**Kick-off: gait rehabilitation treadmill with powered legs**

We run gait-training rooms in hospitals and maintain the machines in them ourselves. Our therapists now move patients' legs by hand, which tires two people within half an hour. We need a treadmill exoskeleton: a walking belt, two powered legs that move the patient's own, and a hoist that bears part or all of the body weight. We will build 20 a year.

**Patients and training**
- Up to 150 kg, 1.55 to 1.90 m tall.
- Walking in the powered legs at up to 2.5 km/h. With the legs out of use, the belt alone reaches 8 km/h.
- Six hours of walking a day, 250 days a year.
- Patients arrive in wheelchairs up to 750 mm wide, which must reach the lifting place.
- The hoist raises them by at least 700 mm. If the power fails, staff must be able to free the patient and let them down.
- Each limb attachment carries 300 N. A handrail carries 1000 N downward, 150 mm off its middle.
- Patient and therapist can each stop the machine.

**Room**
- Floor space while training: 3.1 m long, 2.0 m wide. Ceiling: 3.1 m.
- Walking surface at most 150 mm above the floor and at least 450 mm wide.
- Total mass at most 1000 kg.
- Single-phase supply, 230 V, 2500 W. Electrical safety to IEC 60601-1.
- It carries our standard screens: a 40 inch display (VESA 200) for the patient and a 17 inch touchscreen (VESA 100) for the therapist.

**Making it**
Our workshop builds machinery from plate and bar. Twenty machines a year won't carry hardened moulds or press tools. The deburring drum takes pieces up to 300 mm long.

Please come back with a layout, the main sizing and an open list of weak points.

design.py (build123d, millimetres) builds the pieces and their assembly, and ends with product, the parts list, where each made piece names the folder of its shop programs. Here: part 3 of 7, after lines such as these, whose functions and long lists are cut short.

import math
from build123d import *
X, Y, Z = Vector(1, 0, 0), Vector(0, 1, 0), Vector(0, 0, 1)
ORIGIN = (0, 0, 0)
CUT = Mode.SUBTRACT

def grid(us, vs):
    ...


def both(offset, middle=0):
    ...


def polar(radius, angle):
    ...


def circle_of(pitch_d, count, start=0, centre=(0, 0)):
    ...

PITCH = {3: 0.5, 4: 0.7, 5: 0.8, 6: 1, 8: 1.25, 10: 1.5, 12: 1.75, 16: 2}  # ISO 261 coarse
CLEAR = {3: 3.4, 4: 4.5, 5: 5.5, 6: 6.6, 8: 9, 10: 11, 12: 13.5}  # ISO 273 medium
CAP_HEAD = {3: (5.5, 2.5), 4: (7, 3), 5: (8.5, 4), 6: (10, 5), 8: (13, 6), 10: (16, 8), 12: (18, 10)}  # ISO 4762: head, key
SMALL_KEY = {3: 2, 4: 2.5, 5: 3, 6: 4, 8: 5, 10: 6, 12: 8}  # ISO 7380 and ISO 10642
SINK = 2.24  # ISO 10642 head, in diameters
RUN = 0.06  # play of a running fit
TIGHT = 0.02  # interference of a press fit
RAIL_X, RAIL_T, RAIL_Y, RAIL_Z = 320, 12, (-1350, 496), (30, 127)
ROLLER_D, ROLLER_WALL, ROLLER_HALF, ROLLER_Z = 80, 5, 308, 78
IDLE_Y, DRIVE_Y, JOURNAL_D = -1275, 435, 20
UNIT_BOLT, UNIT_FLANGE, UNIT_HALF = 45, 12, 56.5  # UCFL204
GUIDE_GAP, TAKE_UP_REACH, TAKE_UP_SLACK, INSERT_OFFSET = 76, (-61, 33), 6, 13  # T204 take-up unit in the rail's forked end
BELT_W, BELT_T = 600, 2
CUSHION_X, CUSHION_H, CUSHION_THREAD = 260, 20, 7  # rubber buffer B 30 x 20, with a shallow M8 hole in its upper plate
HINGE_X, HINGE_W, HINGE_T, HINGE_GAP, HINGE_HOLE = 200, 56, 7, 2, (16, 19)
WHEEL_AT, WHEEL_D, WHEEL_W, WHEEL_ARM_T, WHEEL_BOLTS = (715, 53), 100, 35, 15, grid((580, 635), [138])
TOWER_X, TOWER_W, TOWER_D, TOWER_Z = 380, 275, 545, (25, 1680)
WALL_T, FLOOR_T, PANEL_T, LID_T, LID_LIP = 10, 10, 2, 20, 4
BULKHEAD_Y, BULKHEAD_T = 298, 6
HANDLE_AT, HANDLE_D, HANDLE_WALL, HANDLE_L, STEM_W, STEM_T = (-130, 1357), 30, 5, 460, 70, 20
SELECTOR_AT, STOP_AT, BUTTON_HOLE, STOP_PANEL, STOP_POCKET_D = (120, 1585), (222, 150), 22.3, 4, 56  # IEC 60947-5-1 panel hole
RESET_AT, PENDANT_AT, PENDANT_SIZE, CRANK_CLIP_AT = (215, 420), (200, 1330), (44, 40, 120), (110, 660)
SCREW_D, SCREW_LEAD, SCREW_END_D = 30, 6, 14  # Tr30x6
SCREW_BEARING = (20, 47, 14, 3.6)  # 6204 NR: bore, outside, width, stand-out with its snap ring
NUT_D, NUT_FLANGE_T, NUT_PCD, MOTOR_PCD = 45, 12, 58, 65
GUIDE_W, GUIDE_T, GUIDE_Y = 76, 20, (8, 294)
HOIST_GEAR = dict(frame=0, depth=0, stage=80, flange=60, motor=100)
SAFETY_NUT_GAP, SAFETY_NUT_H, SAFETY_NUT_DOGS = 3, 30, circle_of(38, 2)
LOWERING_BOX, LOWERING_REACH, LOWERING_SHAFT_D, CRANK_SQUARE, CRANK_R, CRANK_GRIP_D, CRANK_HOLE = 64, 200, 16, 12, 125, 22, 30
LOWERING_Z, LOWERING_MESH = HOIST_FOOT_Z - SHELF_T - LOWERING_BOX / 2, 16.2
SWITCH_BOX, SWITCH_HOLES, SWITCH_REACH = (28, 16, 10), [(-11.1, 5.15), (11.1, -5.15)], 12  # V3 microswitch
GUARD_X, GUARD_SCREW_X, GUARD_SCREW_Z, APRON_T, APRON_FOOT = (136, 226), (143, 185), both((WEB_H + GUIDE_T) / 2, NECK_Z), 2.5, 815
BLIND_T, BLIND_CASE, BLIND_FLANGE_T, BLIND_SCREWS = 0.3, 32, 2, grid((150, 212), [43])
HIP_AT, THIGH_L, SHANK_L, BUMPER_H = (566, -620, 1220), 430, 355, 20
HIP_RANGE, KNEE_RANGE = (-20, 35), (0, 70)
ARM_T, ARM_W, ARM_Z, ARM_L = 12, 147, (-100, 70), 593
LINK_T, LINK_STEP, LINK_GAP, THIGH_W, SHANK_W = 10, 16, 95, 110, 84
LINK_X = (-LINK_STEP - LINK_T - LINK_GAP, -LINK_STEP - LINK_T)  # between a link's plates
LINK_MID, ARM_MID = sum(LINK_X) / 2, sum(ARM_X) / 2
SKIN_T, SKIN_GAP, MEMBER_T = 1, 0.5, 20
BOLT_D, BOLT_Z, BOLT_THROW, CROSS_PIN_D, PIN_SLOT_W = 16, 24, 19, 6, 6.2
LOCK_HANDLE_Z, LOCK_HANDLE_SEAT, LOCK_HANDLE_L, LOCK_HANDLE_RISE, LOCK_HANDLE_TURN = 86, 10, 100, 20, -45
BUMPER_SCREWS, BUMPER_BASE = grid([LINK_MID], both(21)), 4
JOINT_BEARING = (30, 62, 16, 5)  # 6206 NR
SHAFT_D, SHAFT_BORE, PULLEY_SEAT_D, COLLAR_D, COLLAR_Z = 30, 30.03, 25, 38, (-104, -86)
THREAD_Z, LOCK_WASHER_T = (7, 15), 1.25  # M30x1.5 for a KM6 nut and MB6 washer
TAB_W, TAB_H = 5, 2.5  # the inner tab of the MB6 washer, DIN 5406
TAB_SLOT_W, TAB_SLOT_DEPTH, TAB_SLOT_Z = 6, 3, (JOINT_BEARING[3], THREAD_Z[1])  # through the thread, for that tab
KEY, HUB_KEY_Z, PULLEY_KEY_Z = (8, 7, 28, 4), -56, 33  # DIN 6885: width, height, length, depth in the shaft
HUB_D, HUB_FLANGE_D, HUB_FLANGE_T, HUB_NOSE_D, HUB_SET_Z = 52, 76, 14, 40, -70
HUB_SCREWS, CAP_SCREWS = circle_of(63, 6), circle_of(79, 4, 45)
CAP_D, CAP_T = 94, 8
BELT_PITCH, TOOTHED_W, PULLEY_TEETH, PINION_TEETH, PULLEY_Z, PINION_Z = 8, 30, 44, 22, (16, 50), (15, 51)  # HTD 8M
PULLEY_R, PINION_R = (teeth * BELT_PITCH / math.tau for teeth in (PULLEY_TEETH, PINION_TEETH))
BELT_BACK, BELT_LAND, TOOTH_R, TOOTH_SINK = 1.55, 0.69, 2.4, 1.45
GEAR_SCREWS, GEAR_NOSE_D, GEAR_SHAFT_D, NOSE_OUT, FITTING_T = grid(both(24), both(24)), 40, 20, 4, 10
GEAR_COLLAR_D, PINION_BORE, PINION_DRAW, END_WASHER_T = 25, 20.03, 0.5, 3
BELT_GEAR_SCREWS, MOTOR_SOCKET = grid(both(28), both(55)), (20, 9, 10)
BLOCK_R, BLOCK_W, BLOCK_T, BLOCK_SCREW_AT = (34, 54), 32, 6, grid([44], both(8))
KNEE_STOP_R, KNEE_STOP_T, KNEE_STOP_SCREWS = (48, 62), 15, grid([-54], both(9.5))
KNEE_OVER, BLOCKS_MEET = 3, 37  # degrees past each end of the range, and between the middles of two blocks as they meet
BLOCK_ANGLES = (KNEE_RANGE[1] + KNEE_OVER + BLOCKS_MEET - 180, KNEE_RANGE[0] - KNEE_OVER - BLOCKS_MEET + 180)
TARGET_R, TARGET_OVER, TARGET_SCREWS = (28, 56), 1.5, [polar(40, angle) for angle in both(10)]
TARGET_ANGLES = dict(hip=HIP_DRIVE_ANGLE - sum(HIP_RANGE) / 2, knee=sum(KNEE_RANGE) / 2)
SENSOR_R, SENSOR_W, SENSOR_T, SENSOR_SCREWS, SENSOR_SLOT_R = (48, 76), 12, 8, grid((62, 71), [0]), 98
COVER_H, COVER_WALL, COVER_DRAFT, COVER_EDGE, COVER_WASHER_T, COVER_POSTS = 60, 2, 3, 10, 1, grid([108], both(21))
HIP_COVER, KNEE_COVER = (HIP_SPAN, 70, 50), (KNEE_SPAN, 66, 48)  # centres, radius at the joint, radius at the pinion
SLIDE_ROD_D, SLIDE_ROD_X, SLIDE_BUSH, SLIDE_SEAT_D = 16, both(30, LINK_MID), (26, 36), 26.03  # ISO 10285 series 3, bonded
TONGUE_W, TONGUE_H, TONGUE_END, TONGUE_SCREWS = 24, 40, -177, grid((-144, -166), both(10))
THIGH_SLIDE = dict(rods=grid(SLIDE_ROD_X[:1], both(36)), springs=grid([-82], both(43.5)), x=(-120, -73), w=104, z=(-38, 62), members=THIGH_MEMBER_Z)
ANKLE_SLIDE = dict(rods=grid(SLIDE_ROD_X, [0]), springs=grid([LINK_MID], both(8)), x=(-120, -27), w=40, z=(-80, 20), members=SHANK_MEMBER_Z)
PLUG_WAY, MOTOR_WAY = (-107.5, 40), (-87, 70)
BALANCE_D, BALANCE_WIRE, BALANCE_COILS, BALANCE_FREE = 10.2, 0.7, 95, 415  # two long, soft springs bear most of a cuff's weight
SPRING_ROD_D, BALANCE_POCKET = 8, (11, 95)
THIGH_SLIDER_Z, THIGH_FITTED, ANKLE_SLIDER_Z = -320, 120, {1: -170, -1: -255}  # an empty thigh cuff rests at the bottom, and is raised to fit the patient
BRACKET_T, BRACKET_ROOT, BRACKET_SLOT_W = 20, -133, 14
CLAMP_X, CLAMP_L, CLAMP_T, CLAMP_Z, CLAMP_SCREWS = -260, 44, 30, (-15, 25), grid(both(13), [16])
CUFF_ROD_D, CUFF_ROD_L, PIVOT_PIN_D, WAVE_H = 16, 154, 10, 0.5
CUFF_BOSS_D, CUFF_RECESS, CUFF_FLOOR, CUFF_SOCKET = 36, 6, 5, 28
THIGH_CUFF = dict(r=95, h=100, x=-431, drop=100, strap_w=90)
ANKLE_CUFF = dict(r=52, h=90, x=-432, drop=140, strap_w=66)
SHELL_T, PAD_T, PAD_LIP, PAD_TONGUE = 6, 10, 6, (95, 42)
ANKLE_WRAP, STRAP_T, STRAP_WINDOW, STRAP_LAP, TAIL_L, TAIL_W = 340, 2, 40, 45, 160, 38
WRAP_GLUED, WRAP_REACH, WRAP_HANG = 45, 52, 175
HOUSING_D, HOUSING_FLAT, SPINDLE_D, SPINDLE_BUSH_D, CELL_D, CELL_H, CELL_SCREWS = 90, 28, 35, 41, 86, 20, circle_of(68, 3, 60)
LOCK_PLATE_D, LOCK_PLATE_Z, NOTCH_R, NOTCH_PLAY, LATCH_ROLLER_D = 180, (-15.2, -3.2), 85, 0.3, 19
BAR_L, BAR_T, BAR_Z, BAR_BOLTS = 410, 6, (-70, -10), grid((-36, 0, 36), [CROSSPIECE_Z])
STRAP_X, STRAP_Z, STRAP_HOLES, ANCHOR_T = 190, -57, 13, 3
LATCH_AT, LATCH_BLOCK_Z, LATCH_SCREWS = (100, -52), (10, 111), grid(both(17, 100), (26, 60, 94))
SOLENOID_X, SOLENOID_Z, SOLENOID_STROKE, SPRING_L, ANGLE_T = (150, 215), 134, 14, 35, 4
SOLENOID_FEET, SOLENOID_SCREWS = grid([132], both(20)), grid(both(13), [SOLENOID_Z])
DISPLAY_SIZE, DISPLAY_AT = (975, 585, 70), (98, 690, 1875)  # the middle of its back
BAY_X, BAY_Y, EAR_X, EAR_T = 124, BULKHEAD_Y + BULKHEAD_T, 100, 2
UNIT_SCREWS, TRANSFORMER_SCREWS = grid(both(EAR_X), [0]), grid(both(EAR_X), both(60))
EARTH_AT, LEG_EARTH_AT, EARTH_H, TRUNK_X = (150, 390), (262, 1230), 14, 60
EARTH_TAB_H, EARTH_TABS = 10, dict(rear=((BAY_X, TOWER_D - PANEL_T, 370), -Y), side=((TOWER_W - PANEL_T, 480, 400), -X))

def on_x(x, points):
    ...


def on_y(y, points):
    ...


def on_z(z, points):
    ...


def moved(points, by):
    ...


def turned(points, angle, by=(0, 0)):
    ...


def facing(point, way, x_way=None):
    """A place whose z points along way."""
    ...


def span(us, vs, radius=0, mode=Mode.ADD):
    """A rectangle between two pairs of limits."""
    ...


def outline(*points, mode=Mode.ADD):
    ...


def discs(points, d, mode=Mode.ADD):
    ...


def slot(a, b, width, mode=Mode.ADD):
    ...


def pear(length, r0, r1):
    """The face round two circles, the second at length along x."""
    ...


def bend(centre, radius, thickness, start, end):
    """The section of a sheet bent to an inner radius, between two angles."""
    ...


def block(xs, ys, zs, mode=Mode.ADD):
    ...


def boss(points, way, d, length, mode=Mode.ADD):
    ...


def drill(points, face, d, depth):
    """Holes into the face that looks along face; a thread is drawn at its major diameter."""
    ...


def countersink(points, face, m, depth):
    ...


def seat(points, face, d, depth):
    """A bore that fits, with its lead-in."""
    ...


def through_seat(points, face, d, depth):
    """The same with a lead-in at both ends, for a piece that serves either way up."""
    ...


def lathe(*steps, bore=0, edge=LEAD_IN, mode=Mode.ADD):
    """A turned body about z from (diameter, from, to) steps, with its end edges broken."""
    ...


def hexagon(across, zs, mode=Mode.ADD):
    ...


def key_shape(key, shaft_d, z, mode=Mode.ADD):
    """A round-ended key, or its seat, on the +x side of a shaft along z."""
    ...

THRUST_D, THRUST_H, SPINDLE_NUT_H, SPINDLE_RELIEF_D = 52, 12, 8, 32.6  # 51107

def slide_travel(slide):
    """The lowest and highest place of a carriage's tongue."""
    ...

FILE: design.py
# ================================================================ hip and knee joints
def joint_shaft(end):
    relief = THREAD_Z[0] - 3
    with BuildPart() as shaft:
        lathe((SHAFT_D, end, COLLAR_Z[0]), (COLLAR_D, *COLLAR_Z), (SHAFT_D, COLLAR_Z[1], relief), (27.6, relief, THREAD_Z[0]),
              (SHAFT_D, *THREAD_Z), (PULLEY_SEAT_D, THREAD_Z[1], PULLEY_Z[1]), edge=1)
        key_shape(KEY, SHAFT_D, HUB_KEY_Z, CUT)
        key_shape(KEY, PULLEY_SEAT_D, PULLEY_KEY_Z, CUT)
        with BuildSketch(Plane.YZ.offset(SHAFT_D / 2)):
            slot(*grid([0], TAB_SLOT_Z), TAB_SLOT_W)
        extrude(amount=-TAB_SLOT_DEPTH, mode=CUT)
        with Locations((0, 0, end)):
            Cone(2, 0, 3.5, align=(Align.CENTER, Align.CENTER, Align.MIN), mode=CUT)  # centre hole for grinding
    return shaft.part


def make_hip_shaft():
    return joint_shaft(-ARM_W - JOINT_BEARING[3])


def make_knee_shaft():
    return joint_shaft(LINK_X[0] - LINK_T)


HUB_Z = (COLLAR_Z[1], JOINT_BEARING[3] - JOINT_BEARING[2])
KEYWAY_RISE = 3.3  # DIN 6885 hub depth for 8 x 7


def make_joint_hub():
    flange = (LINK_X[1] - HUB_FLANGE_T, LINK_X[1])
    with BuildPart() as hub:
        lathe((HUB_D, HUB_Z[0], flange[0]), (HUB_FLANGE_D, *flange), (HUB_NOSE_D - 0.03, flange[1], HUB_Z[1]), bore=SHAFT_BORE)
        block((0, SHAFT_D / 2 + KEYWAY_RISE), both(KEY[0] / 2), HUB_Z, CUT)
        drill(on_z(flange[1], turned(HUB_SCREWS, -90)), Z, 6, HUB_FLANGE_T)
        drill([(-HUB_D / 2, 0, HUB_SET_Z)], -X, 6, HUB_D / 2)
    return hub.part


SNAP_RING_T = 1.7


def make_bearing_cap():
    _, outside, _, proud = JOINT_BEARING
    with BuildPart() as cap:
        lathe((CAP_D, 0, CAP_T))
        drill([ORIGIN], -Z, 54, CAP_T)
        drill([ORIGIN], -Z, outside + 0.2, proud + 0.2)
        drill([ORIGIN], -Z, outside + 6.5, SNAP_RING_T)  # clamps the bearing's snap ring
        countersink(on_z(CAP_T, CAP_SCREWS), Z, 5, CAP_T)
    return cap.part


def make_hip_end_cap():
    with BuildPart() as cap:
        lathe((118, 0, CAP_T + 2), edge=2)
        drill([ORIGIN], -Z, JOINT_BEARING[1] + 7, JOINT_BEARING[3] + 1.5)
        countersink(on_z(CAP_T + 2, CAP_SCREWS), Z, 5, CAP_T + 2)
    return cap.part


def make_gearbox_fitting():
    with BuildPart() as fitting:
        lathe((88, 0, FITTING_T))
        drill([ORIGIN], -Z, 30, FITTING_T)
        seat([ORIGIN], -Z, GEAR_NOSE_D + RUN, NOSE_OUT + 1)
        countersink(on_z(FITTING_T, GEAR_SCREWS), Z, 6, FITTING_T)
    return fitting.part


def make_pulley_stop_block():
    with BuildPart() as stop:
        block(BLOCK_R, both(BLOCK_W / 2), (-BLOCK_T, 0))
        countersink(on_z(-BLOCK_T, BLOCK_SCREW_AT), -Z, 6, BLOCK_T)
    return stop.part


def sensor_target(travel):
    """It covers the sensor through the working range, and leaves it before the joint meets a stop."""
    with BuildPart() as target:
        with BuildSketch(Plane.XY.offset(-BLOCK_T)) as sector:
            bend((0, 0), TARGET_R[0], TARGET_R[1] - TARGET_R[0], *both((travel[1] - travel[0]) / 2 + TARGET_OVER))
            fillet(sector.vertices(), 2)
        extrude(amount=BLOCK_T)
        countersink(on_z(-BLOCK_T, TARGET_SCREWS), -Z, 5, BLOCK_T)
    return target.part


def make_hip_sensor_target():
    return sensor_target(HIP_RANGE)


def make_knee_sensor_target():
    return sensor_target(KNEE_RANGE)


def make_knee_stop_block():
    """An arc between bearing cap and cover; the pulley's blocks land flat on its ends."""
    with BuildPart() as stop:
        with BuildSketch():
            bend((0, 0), KNEE_STOP_R[0], KNEE_STOP_R[1] - KNEE_STOP_R[0], *both(BLOCKS_MEET, 180))
            for angle in both(BLOCKS_MEET):
                Rectangle(3 * KNEE_STOP_R[1], BLOCK_W, rotation=angle, mode=CUT)
        extrude(amount=KNEE_STOP_T)
        drill(on_z(0, KNEE_STOP_SCREWS), -Z, 8, KNEE_STOP_T)
    return stop.part


def cover_form(size, inset):
    """The drafted, round-edged body of a drive cover, inset from its outer skin."""
    length, r0, r1 = size
    height = COVER_H + COVER_WALL - inset
    with BuildPart() as form:
        extrude(pear(length, r0 - inset, r1 - inset), amount=height, dir=Z)
        draft(form.faces().filter_by(Plane.XY, reverse=True), Plane.XY, COVER_DRAFT)
        fillet(form.edges().group_by(Axis.Z)[-1], COVER_EDGE - inset)
    return form.part


def drive_cover(size):
    with BuildPart() as cover:
        add(cover_form(size, 0))
        add(cover_form(size, COVER_WALL), mode=CUT)
        split(bisect_by=Plane.XY.offset(SKIN_GAP))  # the trimmed rim stays clear of the plate
        drill(on_z(COVER_H + COVER_WALL, COVER_POSTS), Z, CLEAR[5], COVER_WALL)
    return cover.part


def make_hip_cover():
    return drive_cover(HIP_COVER)


def make_knee_cover():
    return drive_cover(KNEE_COVER)


# ================================================================ cuffs
def cuff_carriage(slide):
    low, top = slide["z"]
    with BuildPart() as carriage:
        block(slide["x"], both(slide["w"] / 2), slide["z"])
        block((TONGUE_END, slide["x"][0]), both(TONGUE_W / 2), both(TONGUE_H / 2))
        drill(on_z(top, slide["rods"]), Z, SLIDE_ROD_D + 2, top - low)
        for z, way in ((low, -Z), (top, Z)):
            seat(on_z(z, slide["rods"]), way, SLIDE_SEAT_D, SLIDE_BUSH[1])
        drill(on_z(top, slide["springs"]), Z, SPRING_ROD_D + 0.5, top - low)
        drill(on_z(low, slide["springs"]), -Z, *BALANCE_POCKET)
        with Locations(*on_z(low + BALANCE_POCKET[1], slide["springs"])):
            Cone(BALANCE_POCKET[0] / 2, 0, 0.3 * BALANCE_POCKET[0], align=(Align.CENTER, Align.CENTER, Align.MIN), mode=CUT)
        drill(on_y(TONGUE_W / 2, TONGUE_SCREWS), Y, 8, TONGUE_W)
    return carriage.part


def make_thigh_carriage():
    with BuildPart() as carriage:
        add(cuff_carriage(THIGH_SLIDE))
        for x, width in (MOTOR_WAY, PLUG_WAY):  # passes the knee motor and its sockets
            block((x, 0), both(width / 2), THIGH_SLIDE["z"], CUT)
    return carriage.part


def make_ankle_carriage():
    return cuff_carriage(ANKLE_SLIDE)


def balance_length(slide, slider_z):
    return slider_z - slide_travel(slide)[0] + BALANCE_POCKET[1]


def make_balance_spring():
    return make_ring(BALANCE_D - 2 * BALANCE_WIRE, BALANCE_D, balance_length(THIGH_SLIDE, THIGH_SLIDER_Z))


def make_raised_balance_spring():
    """The same spring under the right ankle's carriage."""
    return make_ring(BALANCE_D - 2 * BALANCE_WIRE, BALANCE_D, balance_length(ANKLE_SLIDE, ANKLE_SLIDER_Z[1]))


def bracket_slot(drop):
    return (TONGUE_END + 5, -28), (CLAMP_X + CLAMP_L / 2 + 14, 20 - drop)


def cuff_bracket(drop):
    tip, (low, high) = CLAMP_X + CLAMP_L / 2, (z - drop for z in CLAMP_Z)
    with BuildPart() as bracket:
        with BuildSketch(Plane.XZ.offset(-BRACKET_T)) as face:
            outline((BRACKET_ROOT, TONGUE_H / 2), (TONGUE_END, TONGUE_H / 2), (tip - 8, high), (tip - CLAMP_L, high), (tip - CLAMP_L, low),
                    (tip + 16, low), (BRACKET_ROOT, -26))
            fillet(face.vertices(), 5)
            slot(*bracket_slot(drop), BRACKET_SLOT_W, CUT)
        extrude(amount=BRACKET_T)
        drill(on_y(0, TONGUE_SCREWS + moved(CLAMP_SCREWS, (CLAMP_X, -drop))), -Y, CLEAR[8], BRACKET_T)
    return bracket.part


def make_thigh_cuff_bracket():
    return cuff_bracket(THIGH_CUFF["drop"])


def make_ankle_cuff_bracket():
    return cuff_bracket(ANKLE_CUFF["drop"])


def make_cuff_clamp():
    with BuildPart() as clamp:
        block(both(CLAMP_L / 2), both(CLAMP_T / 2), CLAMP_Z)
        drill([(CLAMP_L / 2, 0, 0)], X, CUFF_ROD_D, CLAMP_L)
        drill([(0, -CLAMP_T / 2, 0)], -Y, 8, CLAMP_T / 2)
        drill(on_y(CLAMP_T / 2, CLAMP_SCREWS), Y, 8, 24)
    return clamp.part


PIVOT_PIN_L = CUFF_FLOOR + WAVE_H


def make_cuff_rod():
    """The cuff turns on the pin at its end, so no torque reaches the clamp."""
    with BuildPart() as rod:
        lathe((PIVOT_PIN_D, -PIVOT_PIN_L, 0), (CUFF_ROD_D - RUN, 0, CUFF_ROD_L))
        drill([(0, 0, -PIVOT_PIN_L)], -Z, 6, 18)
        drill([(0, 0, CUFF_ROD_L)], Z, 6, 18)
    return rod.part


def cuff_shell(cuff):
    """A half shell, twice as thick at its boss as at its tips."""
    r, half = cuff["r"], cuff["h"] / 2
    mouth = r + CUFF_RECESS + CUFF_FLOOR + CUFF_SOCKET
    with BuildPart() as shell:
        boss([(SHELL_T, 0, -half)], Z, 2 * (r + SHELL_T), cuff["h"])
        with BuildSketch(Plane.XZ):
            span((0, 2 * r), both(half), 25)
        extrude(amount=2 * r, both=True, mode=Mode.INTERSECT)
        boss([ORIGIN], X, CUFF_BOSS_D, mouth)
        drill([(0, 0, half)], Z, 2 * r, cuff["h"])
        seat([(mouth, 0, 0)], X, CUFF_ROD_D + 0.2, CUFF_SOCKET)
        drill([(mouth, 0, 0)], X, PIVOT_PIN_D + 0.3, r)
        drill([ORIGIN], -X, 21, r + CUFF_RECESS)
    return shell.part


def make_thigh_cuff_shell():
    return cuff_shell(THIGH_CUFF)


def make_ankle_cuff_shell():
    return cuff_shell(ANKLE_CUFF)


def make_thigh_cuff_pad():
    """Its two tongues lie under the strap, round the inside of the thigh."""
    r, half = THIGH_CUFF["r"], THIGH_CUFF["h"] / 2 + PAD_LIP
    with BuildPart() as pad:
        with BuildSketch():
            bend((0, 0), r - PAD_T, PAD_T, -90, 90)
        extrude(amount=half, both=True)
        for way in (1, -1):
            block((-PAD_TONGUE[0], 0), (way * (r - PAD_T), way * r), (-half, PAD_TONGUE[1] - half))
    return pad.part


def make_ankle_cuff_pad():
    with BuildPart() as pad:
        with BuildSketch():
            bend((0, 0), ANKLE_CUFF["r"] - PAD_T, PAD_T, *both(ANKLE_WRAP / 2))
        extrude(amount=ANKLE_CUFF["h"] / 2 + PAD_LIP, both=True)
    return pad.part


def window_angle(cuff):
    return math.degrees(STRAP_WINDOW / (cuff["r"] + SHELL_T))


def strap_round_shell(cuff, start, end):
    """The length of a strap that lies on its shell, with a window for the boss."""
    r = cuff["r"] + SHELL_T
    with BuildPart() as strap:
        with BuildSketch():
            bend((0, 0), r, STRAP_T, start, end)
        extrude(amount=cuff["strap_w"] / 2, both=True)
        with BuildSketch():
            bend((0, 0), r - 1, STRAP_T + 2, *both(window_angle(cuff) / 2))
        extrude(amount=STRAP_WINDOW / 2, both=True, mode=CUT)
    return strap.part


# Where the thigh strap leaves its shell: x along the strap, y up, z outward
WRAP_END = Plane(polar(THIGH_CUFF["r"] + SHELL_T, WRAP_GLUED), x_dir=polar(1, WRAP_GLUED + 90), z_dir=polar(1, WRAP_GLUED))

def make_thigh_cuff_strap():
    """Open: both ends fold over and hang. Shut by hook and loop, it goes round thighs of 400 to 620 girth."""
    half = THIGH_CUFF["strap_w"] / 2
    crease = (WRAP_REACH - half, half), (WRAP_REACH + half, -half)
    with BuildPart() as strap:
        with BuildSketch(WRAP_END):
            outline((0, half), (0, -half), *crease[::-1])
        extrude(amount=STRAP_T)
        with BuildSketch(WRAP_END.offset(3 * STRAP_T)):
            outline(*crease[::-1], *grid(both(half, WRAP_REACH), [-WRAP_HANG]))
        extrude(amount=STRAP_T)
        top, low = (WRAP_END.from_local_coords((*point, 2 * STRAP_T)) for point in crease)
        with BuildSketch(Plane(top, x_dir=WRAP_END.z_dir, z_dir=low - top)):
            bend((0, 0), STRAP_T, STRAP_T, -180, 0)
        extrude(amount=math.dist(*crease), dir=low - top)
        mirror(about=Plane.XZ)
        add(strap_round_shell(THIGH_CUFF, *both(WRAP_GLUED)))
    return strap.part


def make_ankle_cuff_strap():
    r = ANKLE_CUFF["r"] + SHELL_T
    with BuildPart() as strap:
        add(strap_round_shell(ANKLE_CUFF, 180 - ANKLE_WRAP, 180))
        block((-r - STRAP_T, -r), (-STRAP_LAP, 0), both(ANKLE_CUFF["strap_w"] / 2))
    return strap.part


def make_strap_tail():
    """Hook tape, sewn in line with a strap; it catches anywhere on the strap's looped outside."""
    with BuildPart() as tail:
        with BuildSketch():
            span((0, TAIL_L), both(TAIL_W / 2), 8)
        extrude(amount=STRAP_T)
    return tail.part


# ================================================================ standard parts
def shank(m, length):
    tip = 0.6 * PITCH[m]
    revolve(Face(Wire.make_polygon(on_y(0, [(0, 0), (m / 2, 0), (m / 2, tip - length), (m / 2 - tip, -length), (0, -length)]))), Axis.Z)


def make_cap_screw(m, length):
    head, key = CAP_HEAD[m]
    with BuildPart() as screw:
        shank(m, length)
        boss([ORIGIN], Z, head, m)
        hexagon(key, (0.45 * m, m), CUT)
    return screw.part


def make_button_screw(m, length):
    head = [(0, 0), (0.95 * m, 0), (0.95 * m, 0.1 * m), (0.78 * m, 0.36 * m), (0.42 * m, 0.55 * m), (0, 0.55 * m)]
    with BuildPart() as screw:
        shank(m, length)
        revolve(Face(Wire.make_polygon(on_y(0, head))), Axis.Z)
        hexagon(SMALL_KEY[m], (0.2 * m, m), CUT)
    return screw.part


def make_countersunk_screw(m, length):
    with BuildPart() as screw:
        shank(m, length)
        revolve(Face(Wire.make_polygon(on_y(0, [(0, 0), (SINK * m / 2, 0), (0, -SINK * m / 2)]))), Axis.Z)
        hexagon(SMALL_KEY[m], (-0.4 * m, 0), CUT)
    return screw.part


def make_set_screw(m, length):
    with BuildPart() as screw:
        shank(m, length)
        hexagon(m / 2, (-0.6 * m, 0), CUT)
    return screw.part


def make_nut(m, across, height):
    with BuildPart() as nut:
        hexagon(across, (0, height))
        drill([ORIGIN], -Z, m, height)
    return nut.part


def make_ring(bore, outside, height, edge=0):
    """A washer, plain bush, pin or rod."""
    with BuildPart() as ring:
        lathe((outside, 0, height), bore=bore, edge=edge)
    return ring.part


def make_lock_washer():
    with BuildPart() as washer:
        lathe((49, 0, LOCK_WASHER_T), bore=SHAFT_D + 0.2, edge=0)
        block(both(TAB_H, SHAFT_D / 2), both(TAB_W / 2), (0, LOCK_WASHER_T))
    return washer.part


def make_spring_pin(length):
    with BuildPart() as pin:
        lathe((CROSS_PIN_D + TIGHT, 0, length), bore=3.6, edge=0.4)
        block(both(0.25), (0, CROSS_PIN_D), (0, length), CUT)
    return pin.part


def make_dowel(d, length):
    return make_ring(0, d + TIGHT / 2, length, d / 10)


def make_flanged_bush(bore, outside, length, flange, flange_t):
    with BuildPart() as bush:
        lathe((outside + TIGHT, flange_t - length, 0), (flange, 0, flange_t), bore=bore + RUN)
    return bush.part


def make_lock_nut(m, outside, height=7):
    with BuildPart() as nut:
        lathe((outside, 0, height), bore=m, edge=0)
        with PolarLocations(outside / 2, 4):
            Box(4, 5, 20, mode=CUT)
    return nut.part


def make_spindle_cap():
    with BuildPart() as cap:
        lathe((THRUST_D + 4, 0, 23), edge=1)
        drill([ORIGIN], -Z, THRUST_D - 2 * TIGHT, 21)
    return cap.part


def make_edge_trim():
    with BuildPart() as trim:
        with BuildSketch(Plane.YZ):
            span((-2, BAR_T + 2), (BAR_Z[0] - 9, BAR_Z[0] + 8), 1.5)
            span((0, BAR_T), BAR_Z, mode=CUT)
        extrude(amount=STRAP_X - 26, both=True)
    return trim.part


def make_key(key):
    with BuildPart() as bar:
        key_shape(key, 0, 0)
    return bar.part


def make_standoff(m, across, length, stud):
    with BuildPart() as post:
        hexagon(across, (0, length))
        shank(m, stud)
        drill([(0, 0, length)], Z, m, 2.4 * m)
    return post.part


def make_earth_stud():
    with BuildPart() as stud:
        hexagon(10, (0, EARTH_H))
        shank(5, BULKHEAD_T)
        boss([ORIGIN], Z, 5, EARTH_H + 10)
    return stud.part


def make_earth_tab():
    with BuildPart() as tab:
        block(both(5), both(10), (0, 0.8))
        block(both(3.15), both(0.4), (0, EARTH_TAB_H))
    return tab.part


def race(bearing, play):
    bore, outside, width, proud = bearing
    land, middle = bore + 0.33 * (outside - bore) + play, proud - width / 2
    return (land, proud - width, middle - 2 - play / 2), (land + 5, middle - 2 - play / 2, middle + 2 + play / 2), (land, middle + 2 + play / 2, proud)


def make_inner_ring(bearing):
    with BuildPart() as ring:
        lathe(*race(bearing, 0), bore=bearing[0] - TIGHT / 2, edge=0)
    return ring.part


def make_outer_ring(bearing, snap_ring=True):
    """Its snap ring, if it has one, lies on z = 0."""
    _, outside, width, proud = bearing
    with BuildPart() as ring:
        if snap_ring:
            lathe((outside, proud - width, 0), (outside + 5.7, 0, SNAP_RING_T), (outside, SNAP_RING_T, proud))
        else:
            lathe((outside, proud - width, proud))
        lathe(*race(bearing, RUN), edge=0, mode=CUT)
        drill([(0, 0, proud)], Z, outside - 8, 0.6)
        drill([(0, 0, proud - width)], -Z, outside - 8, 0.6)
    return ring.part


def insert_race(play):
    return (28.2 + play, 2, 11 - play), (34 + play, 11 - play, 19 + play), (28.2 + play, 19 + play, 33.3)


def make_roller_bearing_housing():
    with BuildPart() as housing:
        with BuildSketch():
            for angle in (0, 180):
                add(Rot(0, 0, angle) * pear(UNIT_BOLT, 30, UNIT_HALF - UNIT_BOLT))
        extrude(amount=UNIT_FLANGE)
        boss([ORIGIN], Z, 56, 25.5)
        drill(on_z(0, grid(both(UNIT_BOLT), [0])), -Z, 12, UNIT_FLANGE)
        drill([ORIGIN], -Z, 40, 3)
        lathe(*insert_race(RUN), edge=0, mode=CUT)
    return housing.part


def make_take_up_housing():
    """Its grooves slide on the rail's fork, along x; the draw bolt screws into its nose."""
    (nose, back), middle = TAKE_UP_REACH, INSERT_OFFSET + 2
    with BuildPart() as housing:
        with BuildSketch(Plane.XY.offset(middle)):
            span(both(25.5), both(44.5), 2)
            span((nose, 0), both(25.5), 4)
            Circle(back)
            span((nose + 14, nose + 30), both(16), 3, CUT)
        extrude(amount=10.5, both=True)
        for way in (1, -1):
            block(both(back), (way * GUIDE_GAP / 2, way * GUIDE_GAP), both(RAIL_T / 2 + 0.15, middle), CUT)
        drill([(nose, 0, middle)], -X, 12, 14)
        lathe(*insert_race(RUN), edge=0, mode=CUT)
    return housing.part


def make_roller_bearing_insert():
    with BuildPart() as ring:
        lathe(*insert_race(0), bore=JOURNAL_D, edge=0)
    return ring.part


def make_walking_belt():
    with BuildPart() as belt:
        with BuildSketch(Plane.YZ.offset(-BELT_W / 2)):
            slot((IDLE_Y, 0), (DRIVE_Y, 0), ROLLER_D + 2 * BELT_T)
            slot((IDLE_Y, 0), (DRIVE_Y, 0), ROLLER_D, CUT)
        extrude(amount=BELT_W)
    return belt.part


def make_deck_cushion():
    with BuildPart() as cushion:
        boss([ORIGIN], Z, 30, CUSHION_H)
        shank(8, 20)
        drill([(0, 0, CUSHION_H)], Z, 8, CUSHION_THREAD)
    return cushion.part


def make_levelling_foot():
    with BuildPart() as foot:
        revolve(Face(Wire.make_polygon(on_y(0, [(0, 0), (35, 0), (35, 6), (14, 24), (8, 24), (8, 100), (0, 100)]))), Axis.Z)
        hexagon(22, (26, 36))
    return foot.part


def make_machine_pad():
    with BuildPart() as pad:
        lathe((80, 0, TOWER_Z[0]), (10, TOWER_Z[0], TOWER_Z[0] + FLOOR_T), edge=1)
    return pad.part


def make_transport_wheel():
    with BuildPart() as wheel:
        lathe((30, 0.2, 2), (WHEEL_D, 2, 2 + WHEEL_W), (30, 2 + WHEEL_W, 39.8), bore=16 + RUN, edge=0)
        fillet(wheel.edges().filter_by(GeomType.CIRCLE).group_by(SortBy.RADIUS)[-1], 7)
    return wheel.part


def make_wheel_axle():
    with BuildPart() as screw:
        lathe((12, -18, 0), (16, 0, 40), (24, 40, 51), edge=1)
        hexagon(8, (45, 51), CUT)
    return screw.part


def hinge_leaf(way):
    """One leaf of the friction hinge, about its pin; the leaf lies toward way along y."""
    half = HINGE_W / 2
    with BuildPart() as leaf:
        block(both(half), (way * (HINGE_T + 0.5), way * half), (-HINGE_T, 0))
        for xs in ([both(11.9)] if way > 0 else [(-half, -12), (12, half)]):
            boss([(xs[0], 0, 0)], X, 2 * HINGE_T - 0.4, xs[1] - xs[0])
            block(xs, (0, way * half), (-HINGE_T + 0.4, 0))
        boss([(-half, 0, 0)], X, 7 + RUN * (way > 0), HINGE_W, CUT if way > 0 else Mode.ADD)
        countersink(on_z(0, grid(both(HINGE_HOLE[0]), [way * HINGE_HOLE[1]])), Z, 5, HINGE_T)
    return leaf.part


def make_lock_handle_rod():
    with BuildPart() as rod:
        lathe((12, LOCK_HANDLE_SEAT - 12, LOCK_HANDLE_SEAT), (14, LOCK_HANDLE_SEAT, LOCK_HANDLE_L))
    return rod.part


def make_ball_knob():
    with BuildPart() as knob:
        with Locations((0, 0, LOCK_HANDLE_L)):
            Sphere(17.5)
        split(bisect_by=Plane.XY.offset(LOCK_HANDLE_L - 15))
        add(make_lock_handle_rod(), mode=CUT)
    return knob.part


KNOB_STUD = 16


def make_star_knob(m=8, d=40):
    with BuildPart() as knob:
        with BuildSketch(Plane.XY.offset(0.3 * d)):
            Circle(d / 2)
            discs(circle_of(1.15 * d, 6), 0.325 * d, CUT)
        extrude(amount=0.325 * d)
        boss([ORIGIN], Z, 0.45 * d, 0.3 * d)
        shank(m, KNOB_STUD)
    return knob.part


def make_detent_body():
    with BuildPart() as plunger:
        boss([ORIGIN], Z, 8, 16)
        drill([ORIGIN], -Z, 5 + RUN, 9)
        hexagon(4, (12, 16), CUT)
    return plunger.part


def make_detent_ball():
    with BuildPart() as ball:
        Sphere(2.5)
    return ball.part


def make_tube_plug():
    with BuildPart() as plug:
        lathe((HANDLE_D - 2 * HANDLE_WALL + 2 * TIGHT, -12, 0), (HANDLE_D, 0, 4), edge=1)
    return plug.part


def make_hole_plug(hole, wall):
    with BuildPart() as plug:
        lathe((hole + 2 * TIGHT, -wall - 3, 0), (hole + 4, 0, 1.5))  # its ribs grip in the hole
        drill([(0, 0, -wall - 3)], -Z, hole - 3, wall + 3)
    return plug.part


def make_blind_case():
    xs, top = (GUARD_X[0] - 3, GUARD_X[1] + 3), TOWER_Z[1]
    with BuildPart() as case:
        with BuildSketch(Plane.YZ.offset(xs[0])):
            span((4, 4 + BLIND_CASE), (top - BLIND_CASE, top), 2)
            span((BLIND_CASE, BLIND_SCREWS[0][1] + 7), (top - BLIND_FLANGE_T, top))
        extrude(amount=xs[1] - xs[0])
        drill(on_z(top, BLIND_SCREWS), Z, CLEAR[4], BLIND_FLANGE_T)
    return case.part


def make_blind_band():
    with BuildPart() as band:
        with BuildSketch(Plane.XZ.offset(-GUIDE_Y[0])):
            span(GUARD_X, (GUARD_SCREW_Z[1] - 8, TOWER_Z[1] - BLIND_CASE))
            discs(grid(GUARD_SCREW_X, GUARD_SCREW_Z[1:]), CLEAR[4], CUT)
        extrude(amount=BLIND_T)
    return band.part


def make_grommet(hole, bore, wall):
    with BuildPart() as grommet:
        lathe((hole, -wall - 2, 0), (hole + 5, 0, 2), bore=bore)
    return grommet.part


# ================================================================ drives
def make_gearbox(gear):
    """A right-angle gearbox: its face on z = 0, its input toward +x."""
    half, depth = gear["frame"] / 2, gear["depth"]
    with BuildPart() as case:
        with BuildSketch():
            span(both(half), both(half), 4)
        extrude(amount=-depth)
        boss([(half, 0, -depth / 2)], X, min(gear["flange"], gear["frame"]) - 8, gear["stage"])
        if gear["nose"]:
            boss([ORIGIN], Z, GEAR_NOSE_D, gear["nose"])
            drill(on_z(0, GEAR_SCREWS), Z, 6, 20)
            lathe((30 + RUN, -30 - RUN, -5 + RUN), (GEAR_COLLAR_D + RUN, -5 + RUN, gear["nose"]), edge=0, mode=CUT)
        else:
            block(both(half), both(64), (-10, 0))
            drill(on_z(0, BELT_GEAR_SCREWS), Z, CLEAR[8], 10)
            lathe((44 + RUN, -80 - RUN, -8 + RUN), (36 + RUN, -8 + RUN, 0), edge=0, mode=CUT)
    return case.part


def motor_sockets(gear):
    """Mouths of the power and encoder sockets; they look toward the motor's tail."""
    length, aside, rise = MOTOR_SOCKET
    return [(gear["frame"] / 2 + gear["stage"] + length, y, -(gear["depth"] + gear["flange"]) / 2 - rise) for y in both(aside)]


def make_servo_motor(gear):
    start, half, middle = gear["frame"] / 2 + gear["stage"], gear["flange"] / 2, -gear["depth"] / 2
    with BuildPart() as motor:
        with BuildSketch(Plane.YZ.offset(start)) as body:
            span(both(half), both(half, middle))
            chamfer(body.vertices(), 0.25 * half)
        extrude(amount=gear["motor"] - 22)
        block((start, start + 8), both(half), both(half, middle))
        boss([(start, 0, middle)], X, 1.7 * half, gear["motor"])  # encoder
        for x, y, z in motor_sockets(gear):
            block((start + 2, x), both(8.5, y), (z - 8, middle))
        drill(motor_sockets(gear), X, 12, 9)
        boss(motor_sockets(gear), -X, 8, 9)
    return motor.part


def shaft_end(gear):
    return gear["nose"] - NOSE_OUT + PINION_Z[1] - PINION_DRAW


def make_gearbox_shaft(gear):
    collar = gear["nose"] - NOSE_OUT + PINION_Z[0]
    with BuildPart() as shaft:
        lathe((30, -30, -5), (GEAR_COLLAR_D, -5, collar), (GEAR_SHAFT_D, collar, shaft_end(gear)))
        key_shape((6, 6, 28, 3.5), GEAR_SHAFT_D, gear["nose"] - NOSE_OUT + PULLEY_KEY_Z)
        drill([(0, 0, shaft_end(gear))], Z, 6, 16)
    return shaft.part


def make_belt_gearbox_sleeve():
    with BuildPart() as sleeve:
        lathe((44, -80, -8), (36, -8, -1), bore=JOURNAL_D + 0.03)
        block((0, JOURNAL_D / 2 + 2.8), both(3), (-80, 0), CUT)
    return sleeve.part


SCREW_MOTOR_L = 215


def screw_gearbox(*motor):
    with BuildPart() as case:
        lathe(*motor, (76, -HOIST_GEAR["stage"], 0), edge=1)
        lathe((32 + RUN, -40 - RUN, -8 + RUN), (26 + RUN, -8 + RUN, 0), edge=0, mode=CUT)
        drill(on_z(0, circle_of(MOTOR_PCD, 4, 45)), Z, 6, 14)
    return case.part


def make_screw_motor():
    return screw_gearbox((52, -SCREW_MOTOR_L, -195), (70, -195, -HOIST_GEAR["stage"]))


def make_screw_motor_sleeve():
    with BuildPart() as sleeve:
        lathe((32, -40, -8), (26, -8, -1), bore=SCREW_END_D + 0.03)
        block((0, SCREW_END_D / 2 + 2.3), both(2.5), (-40, 0), CUT)
    return sleeve.part


def lowering_shaft(play, mode=Mode.ADD):
    inner = [(LOWERING_MESH - play, 0, -LOWERING_BOX / 2)]
    boss(inner, X, 30 + play, 10 + 2 * play, mode)
    boss(inner, X, LOWERING_SHAFT_D + play, LOWERING_REACH - LOWERING_MESH - 2 * CRANK_SQUARE, mode)


def make_lowering_gearbox():
    """Under the hoist's screw: with it a crank lets the patient down when the power is off."""
    with BuildPart() as case:
        with BuildSketch():
            span(both(LOWERING_BOX / 2), both(LOWERING_BOX / 2), 3)
        extrude(amount=-LOWERING_BOX)
        lathe((32 + RUN, -40 - RUN, -8 + RUN), (26 + RUN, -8 + RUN, 0), edge=0, mode=CUT)
        lowering_shaft(RUN, CUT)
        drill(on_z(0, circle_of(MOTOR_PCD, 4, 45)), Z, 6, 14)
    return case.part


def make_lowering_shaft():
    with BuildPart() as shaft:
        lowering_shaft(0)
        block((LOWERING_BOX, LOWERING_REACH), both(CRANK_SQUARE / 2), both(CRANK_SQUARE / 2, -LOWERING_BOX / 2))
        with Locations(facing((LOWERING_BOX, 0, -LOWERING_BOX / 2), X)):
            add(make_ring(LOWERING_SHAFT_D, 30, LOWERING_REACH), mode=CUT)
    return shaft.part


def make_hand_crank():
    """Its grip is centred on the origin."""
    with BuildPart() as crank:
        with BuildSketch(Plane.XY.offset(-50)):
            slot((0, 0), (CRANK_R, 0), CRANK_GRIP_D)
        extrude(amount=10)
        lathe((CRANK_GRIP_D, -40, 40), edge=3)
        boss([(CRANK_R, 0, -50)], -Z, CRANK_GRIP_D, 60)
        block(both(CRANK_SQUARE / 2 + RUN, CRANK_R), both(CRANK_SQUARE / 2 + RUN), (-110, -88), CUT)
    return crank.part


CRANK_STAND = 18


def make_crank_clip():
    with BuildPart() as clip:
        with BuildSketch():
            discs([(0, CRANK_STAND)], CRANK_GRIP_D + 5)
            span(both(7), (0, CRANK_STAND))
            discs([(0, CRANK_STAND)], CRANK_GRIP_D - 2 * TIGHT, CUT)
            span(both(0.4 * CRANK_GRIP_D), (CRANK_STAND, 2 * CRANK_STAND), mode=CUT)
        extrude(amount=10, both=True)
        boss([ORIGIN], -Y, 4, 8)
    return clip.part


def make_lead_screw(between, keyed_ends=1, far_bearing=SCREW_BEARING):
    """Rolled stock with turned ends, between two shelves; the motor's end is at z = 0."""
    bore, _, width, proud = SCREW_BEARING
    shoulder = between - far_bearing[3]
    far = [(SCREW_END_D, shoulder + far_bearing[2], between + 48)] * (keyed_ends - 1)
    with BuildPart() as screw:
        lathe((SCREW_END_D, -48, -width), (bore, -width, proud), (SCREW_D, proud, shoulder), (bore, shoulder, shoulder + far_bearing[2]), *far)
        for z in (-33, between + 33)[:keyed_ends]:
            key_shape((5, 5, 22, 3), SCREW_END_D, z)
    return screw.part


def make_lead_nut():
    with BuildPart() as nut:
        lathe((72, -NUT_FLANGE_T, 0), (NUT_D, 0, 42), bore=SCREW_D + 0.1)
        drill(on_z(0, circle_of(NUT_PCD, 4, 45)), Z, CLEAR[6], NUT_FLANGE_T)
    return nut.part


def make_hoist_nut():
    with BuildPart() as nut:
        add(make_lead_nut())
        drill(on_z(-NUT_FLANGE_T, SAFETY_NUT_DOGS), -Z, 4 + RUN, 10)
    return nut.part


def make_hoist_safety_nut():
    """It follows the nut unloaded, and takes the patient if the nut's thread wears through; the gap shows the wear."""
    top = -NUT_FLANGE_T - SAFETY_NUT_GAP
    with BuildPart() as nut:
        lathe((NUT_D, top - SAFETY_NUT_H, top), bore=SCREW_D + 0.1)
        boss(on_z(top, SAFETY_NUT_DOGS), Z, 4, SAFETY_NUT_GAP + 6)
    return nut.part


def toothed_wheel(teeth, radius, zs):
    with BuildSketch(Plane.XY.offset(zs[0])) as wheel:
        Circle(radius - BELT_LAND)
        discs(circle_of(2 * (radius - TOOTH_SINK), teeth), 2 * TOOTH_R + 0.4, CUT)
    extrude(wheel.sketch, amount=zs[1] - zs[0])


BLOCK_SCREWS = [spot for angle in BLOCK_ANGLES for spot in turned(BLOCK_SCREW_AT, angle)]
BLOCK_HOLES = [(x, way * y) for x, y in BLOCK_SCREWS for way in (1, -1)]
TARGET_HOLES = [spot for angle in TARGET_ANGLES.values() for way in (1, -1) for spot in turned(TARGET_SCREWS, way * angle)]
TAPER_BUSH = on_y(0, [(0, PULLEY_Z[1] - 25), (22, PULLEY_Z[1] - 25), (23.75, PULLEY_Z[1]), (0, PULLEY_Z[1])])  # size 1210


def make_joint_pulley():
    with BuildPart() as pulley:
        toothed_wheel(PULLEY_TEETH, PULLEY_R, PULLEY_Z)
        revolve(Face(Wire.make_polygon(TAPER_BUSH)), Axis.Z, mode=CUT)
        drill([ORIGIN], -Z, 44, PULLEY_Z[1])
        drill(on_z(PULLEY_Z[0], BLOCK_HOLES), -Z, 6, 12)  # tapped to order in a stock pulley
        drill(on_z(PULLEY_Z[0], TARGET_HOLES), -Z, 5, 12)
    return pulley.part


def make_taper_bush():
    with BuildPart() as bush:
        revolve(Face(Wire.make_polygon(TAPER_BUSH)), Axis.Z)
        drill([ORIGIN], -Z, PULLEY_SEAT_D - 0.03, PULLEY_Z[1])
        block((0, PULLEY_SEAT_D / 2 + KEYWAY_RISE), both(KEY[0] / 2), PULLEY_Z, CUT)
        block((-PULLEY_R, 0), both(0.75), PULLEY_Z, CUT)
        drill(on_z(PULLEY_Z[1], grid([0], both(19))), Z, 5, 6)
    return bush.part


def make_drive_pulley():
    with BuildPart() as pulley:
        toothed_wheel(PINION_TEETH, PINION_R, PULLEY_Z)
        for zs in ((PINION_Z[0], PULLEY_Z[0]), (PULLEY_Z[1], PINION_Z[1])):
            lathe((60, *zs), edge=0)
        through_seat([(0, 0, PINION_Z[1])], Z, PINION_BORE, PINION_Z[1] - PINION_Z[0])
        block((0, GEAR_SHAFT_D / 2 + 2.8), both(3), PINION_Z, CUT)
    return pulley.part


def belt_path(centres, drive_angle):
    """Half the wrap on the joint pulley, the free run, half the pitch length, and the way to the first tooth from behind the pulley."""
    wrap = math.pi / 2 + math.asin((PULLEY_R - PINION_R) / centres)
    run = centres * math.sin(wrap)
    return wrap, run, PULLEY_R * wrap + run + PINION_R * (math.pi - wrap), PULLEY_R * math.radians(-drive_angle) % BELT_PITCH


def pinion_turn(centres, drive_angle):
    _, _, half, first = belt_path(centres, drive_angle)
    return drive_angle + math.degrees((first - half) % BELT_PITCH / PINION_R)


def make_toothed_belt(centres, drive_angle):
    wrap, run, half, first = belt_path(centres, drive_angle)

    def tooth(s):
        if s > half:
            x, y = tooth(2 * half - s)
            return x, -y
        if s > PULLEY_R * wrap + run:
            return moved([polar(PINION_R - TOOTH_SINK, math.degrees((s - half) / PINION_R))], (centres, 0))[0]
        angle = 180 + math.degrees(min(s / PULLEY_R, wrap))
        return moved([polar(PULLEY_R - TOOTH_SINK, angle)], polar(max(s - PULLEY_R * wrap, 0), angle + 90))[0]

    with BuildPart() as belt:
        with BuildSketch(Plane.XY.offset((sum(PULLEY_Z) - TOOTHED_W) / 2)):
            add(pear(centres, PULLEY_R + BELT_BACK, PINION_R + BELT_BACK))
            add(pear(centres, PULLEY_R - BELT_LAND, PINION_R - BELT_LAND), mode=CUT)
            discs([tooth(first + k * BELT_PITCH) for k in range(round(2 * half / BELT_PITCH))], 2 * TOOTH_R)
        extrude(amount=TOOTHED_W)
    return belt.part


def make_solenoid():
    with BuildPart() as coil:
        boss([(SOLENOID_X[0], 0, SOLENOID_Z)], X, 38, SOLENOID_X[1] - SOLENOID_X[0])
        drill([(SOLENOID_X[0], 0, SOLENOID_Z)], -X, 12 + RUN, 100)
        drill([(SOLENOID_X[1] - 5, 0, SOLENOID_Z)], X, 18 + RUN, 25 + SOLENOID_STROKE)
        drill(on_x(SOLENOID_X[0], SOLENOID_SCREWS), -X, 4, 10)
    return coil.part


def make_solenoid_plunger():
    nose, tail = LATCH_AT[0] - 7, SOLENOID_X[1] + SPRING_L
    with BuildPart() as plunger:
        boss([(nose, 0, SOLENOID_Z)], X, 12, tail - nose)
        boss([(SOLENOID_X[1] - 5, 0, SOLENOID_Z)], -X, 18, 25)
        drill([(LATCH_AT[0], 0, SOLENOID_Z + 6)], Z, CROSS_PIN_D, 12)
        drill([(tail, 0, SOLENOID_Z)], X, 6, 14)
    return plunger.part


def make_latch_roller():
    with BuildPart() as roller:
        lathe((LATCH_ROLLER_D - 0.04, -12, -1), (15, -1, 0), (8, 0, 20))
        hexagon(4, (-12, -8), CUT)
    return roller.part


# ================================================================ sensors and controls
def make_proximity_sensor():
    with BuildPart() as sensor:
        block(SENSOR_R, both(SENSOR_W / 2), (0, SENSOR_T))
        drill(on_z(0, SENSOR_SCREWS), -Z, CLEAR[3], SENSOR_T)
    return sensor.part


def make_microswitch():
    """Its lever is drawn pressed to the operating point."""
    length, height, thick = SWITCH_BOX
    with BuildPart() as switch:
        with BuildSketch():
            span(both(length / 2), both(height / 2), 2)
            outline((-11, 7), (-10, 7), (-10, 9), (14, SWITCH_REACH - 0.5), (14, SWITCH_REACH), (-11, 9.5))
            discs(SWITCH_HOLES, 3.2, CUT)
        extrude(amount=thick)
    return switch.part


def make_shank_bumper():
    """A foot under it stops the lift going down, and takes the torque off hips and knees."""
    with BuildPart() as bumper:
        with BuildSketch():
            span(both(LINK_GAP / 2 + LINK_T, LINK_MID), both(SHANK_W / 2), 3)
        extrude(amount=-BUMPER_H)
        fillet(bumper.edges().group_by(Axis.Z)[0], 2.5)
        drill(on_z(0, BUMPER_SCREWS), Z, CLEAR[5], BUMPER_H)
        drill(on_z(-BUMPER_BASE, BUMPER_SCREWS), Z, 11, BUMPER_H)
    return bumper.part


def make_load_cell():
    with BuildPart() as cell:
        lathe((CELL_D, 0, CELL_H - 2), (THRUST_D + 2, CELL_H - 2, CELL_H), bore=SPINDLE_D + 2)
        drill(on_z(CELL_H, CELL_SCREWS), Z, CLEAR[6], CELL_H)
        drill(on_z(CELL_H, CELL_SCREWS), Z, 11, 10)
    return cell.part


def make_stop_button():
    with BuildPart() as button:
        lathe((22, -13, 0), (29.5, 0, 11), (18, 11, 20), (40, 20, 39), edge=0)
        fillet(button.edges().group_by(Axis.Z)[-1], 9)
    return button.part


def make_selector_rocker():
    """It lies flat, so the rising carriage can't trap a finger against it."""
    with BuildPart() as rocker:
        lathe((22, -13, 0), (29.5, 0, 1.5), (22, 1.5, 2.5))
    return rocker.part


def make_reset_button():
    with BuildPart() as button:
        lathe((22, -13, 0), (29.5, 0, 10), (23, 10, 11))
    return button.part


def make_stop_pendant():
    """A third stop button, which the patient or the therapist holds; a magnet in its back parks it."""
    width, depth, height = PENDANT_SIZE
    with BuildPart() as pendant:
        with BuildSketch():
            span(both(width / 2), (0, depth), 8)
        extrude(amount=height)
        with Locations((0, depth / 2 + 1, height)):
            add(make_stop_button())
    return pendant.part


CONTACT_DEPTH = 47


def make_contact_block():
    """The fixing ring and contacts behind a 22 mm button."""
    with BuildPart() as contacts:
        block(both(10), both(17), (-CONTACT_DEPTH, -19))
        boss([(0, 0, -STOP_PANEL)], -Z, 29, 19 - STOP_PANEL)
        drill([ORIGIN], Z, 22, 14)
    return contacts.part


BUCKLE_Z = (-148, -88)


def make_buckle_stalk():
    with BuildPart() as stalk:
        with BuildSketch(Plane.XZ.offset(-ANCHOR_T / 2)):
            outline((-11, 10), (11, 10), (24, -22), (24, -50), (17, BUCKLE_Z[1]), (-17, BUCKLE_Z[1]), (-24, -50), (-24, -22))
            Circle(CLEAR[8] / 2, mode=CUT)
        extrude(amount=ANCHOR_T)
        with BuildSketch(Plane.YZ.offset(-22)):
            slot((0, -28), (0, -56), 11)  # the stitched loop of webbing
        extrude(amount=44)
        with BuildSketch(Plane.XZ.offset(-12)):
            span(both(22), BUCKLE_Z, 10)
        extrude(amount=24)
        add(make_buckle_button(), mode=CUT)
        block(both(12), both(1.6), both(25, BUCKLE_Z[0]), CUT)
    return stalk.part


def make_buckle_button():
    with BuildPart() as button:
        block(both(12), (-12.5, -9), both(11, sum(BUCKLE_Z) / 2))
        block(both(14), (-9, -6), both(13, sum(BUCKLE_Z) / 2))
    return button.part


def screen_socket(size, x):
    return (x, -0.4 * size[1], size[2] / 4)


def make_screen(size, bezel, holes, m, sockets):
    """A flat screen with its back on z = 0."""
    width, height, depth = size
    with BuildPart() as case:
        with BuildSketch():
            span(both(0.4 * width), both(0.4 * height), 20)
        extrude(amount=depth / 2)
        with BuildSketch(Plane.XY.offset(depth / 2)):
            span(both(width / 2), both(height / 2), 10)
        extrude(amount=depth / 2)
        fillet(case.edges().group_by(Axis.Z)[-1], 4)
        block(both(width / 2 - bezel), both(height / 2 - bezel), (depth - 4, depth), CUT)
        drill(on_z(0, holes), -Z, m, 12)
        for kind, x in sockets.items():
            with Locations(screen_socket(size, x)):
                Box(SOCKET[kind][0], 2 * SOCKET[kind][1] + 6, SOCKET[kind][1], mode=CUT)
                Box(4, SOCKET[kind][1] + 3, 1.5, align=(Align.CENTER, Align.MIN, Align.CENTER))  # tongue or earth pin
    return case.part


def make_screen_glass(size, bezel):
    width, height, depth = size
    with BuildPart() as glass:
        block(both(width / 2 - bezel), both(height / 2 - bezel), (depth - 4, depth - 2))
    return glass.part


def make_speaker_bar():
    width, height, depth = DISPLAY_SIZE
    with BuildPart() as bar:
        with BuildSketch(Plane.XY.offset(depth / 2)):
            span(both(width / 2 - 10), (-height / 2 - 30, -height / 2), 4)
        extrude(amount=depth / 2 - 4)
    return bar.part


# ================================================================ electrics: x across, y out from the bulkhead, z up
SOCKET = {"pluggable 5.08 2": (11, 9), "pluggable 5.08 3": (16, 9), "pluggable 5.08 4": (21, 9), "pluggable 3.81 2": (9, 7), "pluggable 3.81 8": (32, 7),
          "pluggable 3.81 5": (20, 7), "pluggable 3.81 6": (24, 7), "Micro-Fit 2x2": (7, 7), "RJ45": (12, 7), "HDMI": (15, 6), "USB-C": (9, 4), "C13": (25, 17)}
UNITS = {  # width, height, depth, and each socket's kind and place
    "Servo drive": (180, 130, 65, dict(mains=("pluggable 5.08 3", -65, -30), motor=("pluggable 5.08 4", -15, -30), limit=("pluggable 3.81 5", 18, -30),
                                       encoder=("Micro-Fit 2x2", 0, 10), sto=("pluggable 3.81 6", -72, 10),
                                       bus_in=("RJ45", 50, -30), bus_out=("RJ45", 74, -30))),
    "Computer": (180, 190, 70, dict(power=("pluggable 5.08 2", -65, -30), io=("pluggable 3.81 8", 20, -30), bus=("RJ45", 50, -30),
                                    video=("HDMI", 74, -30), touch=("USB-C", -10, -40))),
    "Power supply": (180, 115, 50, dict(row=("ferrule", -50, -40))),
    "Control supply": (180, 90, 40, dict(row=("ferrule", -50, -30))),
    "Transformer": (170, 160, 120, dict(row=("ferrule", -50, 60))),
    "Breaker": (36, 85, 70, dict(feed=("ferrule", 0, -30), load=("ferrule", 0, 30))),
    "Contactor": (45, 80, 85, dict(feed=("ferrule", 0, -28), load=("ferrule", 0, 28))),
    "Safety relay": (22.5, 99, 95, dict(row=("ferrule", 0, 0))),
    "Bus module": (76, 100, 70, dict(power=("pluggable 5.08 2", -26, 34), bus=("RJ45", 26, 34), lift=("pluggable 3.81 8", 0, 34),
                                     status=("pluggable 3.81 2", -26, 10), boom=("pluggable 3.81 6", -15, -30))),
    "Terminal block": (170, 80, 48, dict(ac=("ferrule", 0, -26), dc=("ferrule", -25, 26))),
}
SWITCHGEAR_X = {"Breaker": -72, "Contactor": -31.5, "Safety relay": 2.25, "Bus module": 51.5}
RAIL_HAT = (35, 27, 7.5)  # EN 60715 top-hat rail


def unit_case(name, start=0):
    width, height, depth, sockets = UNITS[name]
    block(both(width / 2), (start, depth), both(height / 2))
    for kind, x, z in sockets.values():
        if kind in SOCKET:
            block(both(SOCKET[kind][0] / 2, x), (depth - 8, depth), both(SOCKET[kind][1] / 2, z), CUT)


def make_panel_unit(name):
    width, height, depth, _ = UNITS[name]
    with BuildPart() as case:
        unit_case(name)
        block(both(EAR_X + 9), (0, EAR_T), both(height / 2))
        drill(on_y(0, UNIT_SCREWS), -Y, CLEAR[5], EAR_T)
        with Locations((0, depth, height / 2 - 18)), GridLocations(14, 0, 11, 1):
            Box(5, 6, 24, mode=CUT)  # vents
    return case.part


def make_transformer():
    width, height, depth, _ = UNITS["Transformer"]
    with BuildPart() as core:
        block(both(EAR_X + 12), (0, 4), both(height / 2))
        block(both(width / 2), (0, 85), both(height / 2))
        with BuildSketch(Plane.XZ):
            span(both(60), both(45), 20)
            span(both(75), (48, 72))
        extrude(amount=-depth)
        drill(on_y(0, TRANSFORMER_SCREWS), -Y, CLEAR[6], 4)
    return core.part

def make_top_hat_rail():
    brim, crown, high = RAIL_HAT
    with BuildPart() as rail:
        with BuildSketch(Plane.YZ.offset(-EAR_X - 10)):
            span((0, high), both(crown / 2))
            span((high - 1, high), both(brim / 2))
            span((1, high), both(crown / 2 - 1), mode=CUT)
        extrude(amount=2 * EAR_X + 20)
        drill(on_y(0, UNIT_SCREWS), -Y, CLEAR[5], 1)
    return rail.part


def make_rail_unit(name):
    brim, _, high = RAIL_HAT
    with BuildPart() as case:
        unit_case(name, 3)
        block(both(EAR_X), (0, high), both(brim / 2 - 0.5), CUT)  # catches that snap behind the rail's brims
        for z in both(brim / 2 + 2.5):
            block(both(EAR_X), (0, 22), both(0.75, z), CUT)
        block(both(EAR_X), (high - 1, high), both(brim / 2), CUT)
    return case.part
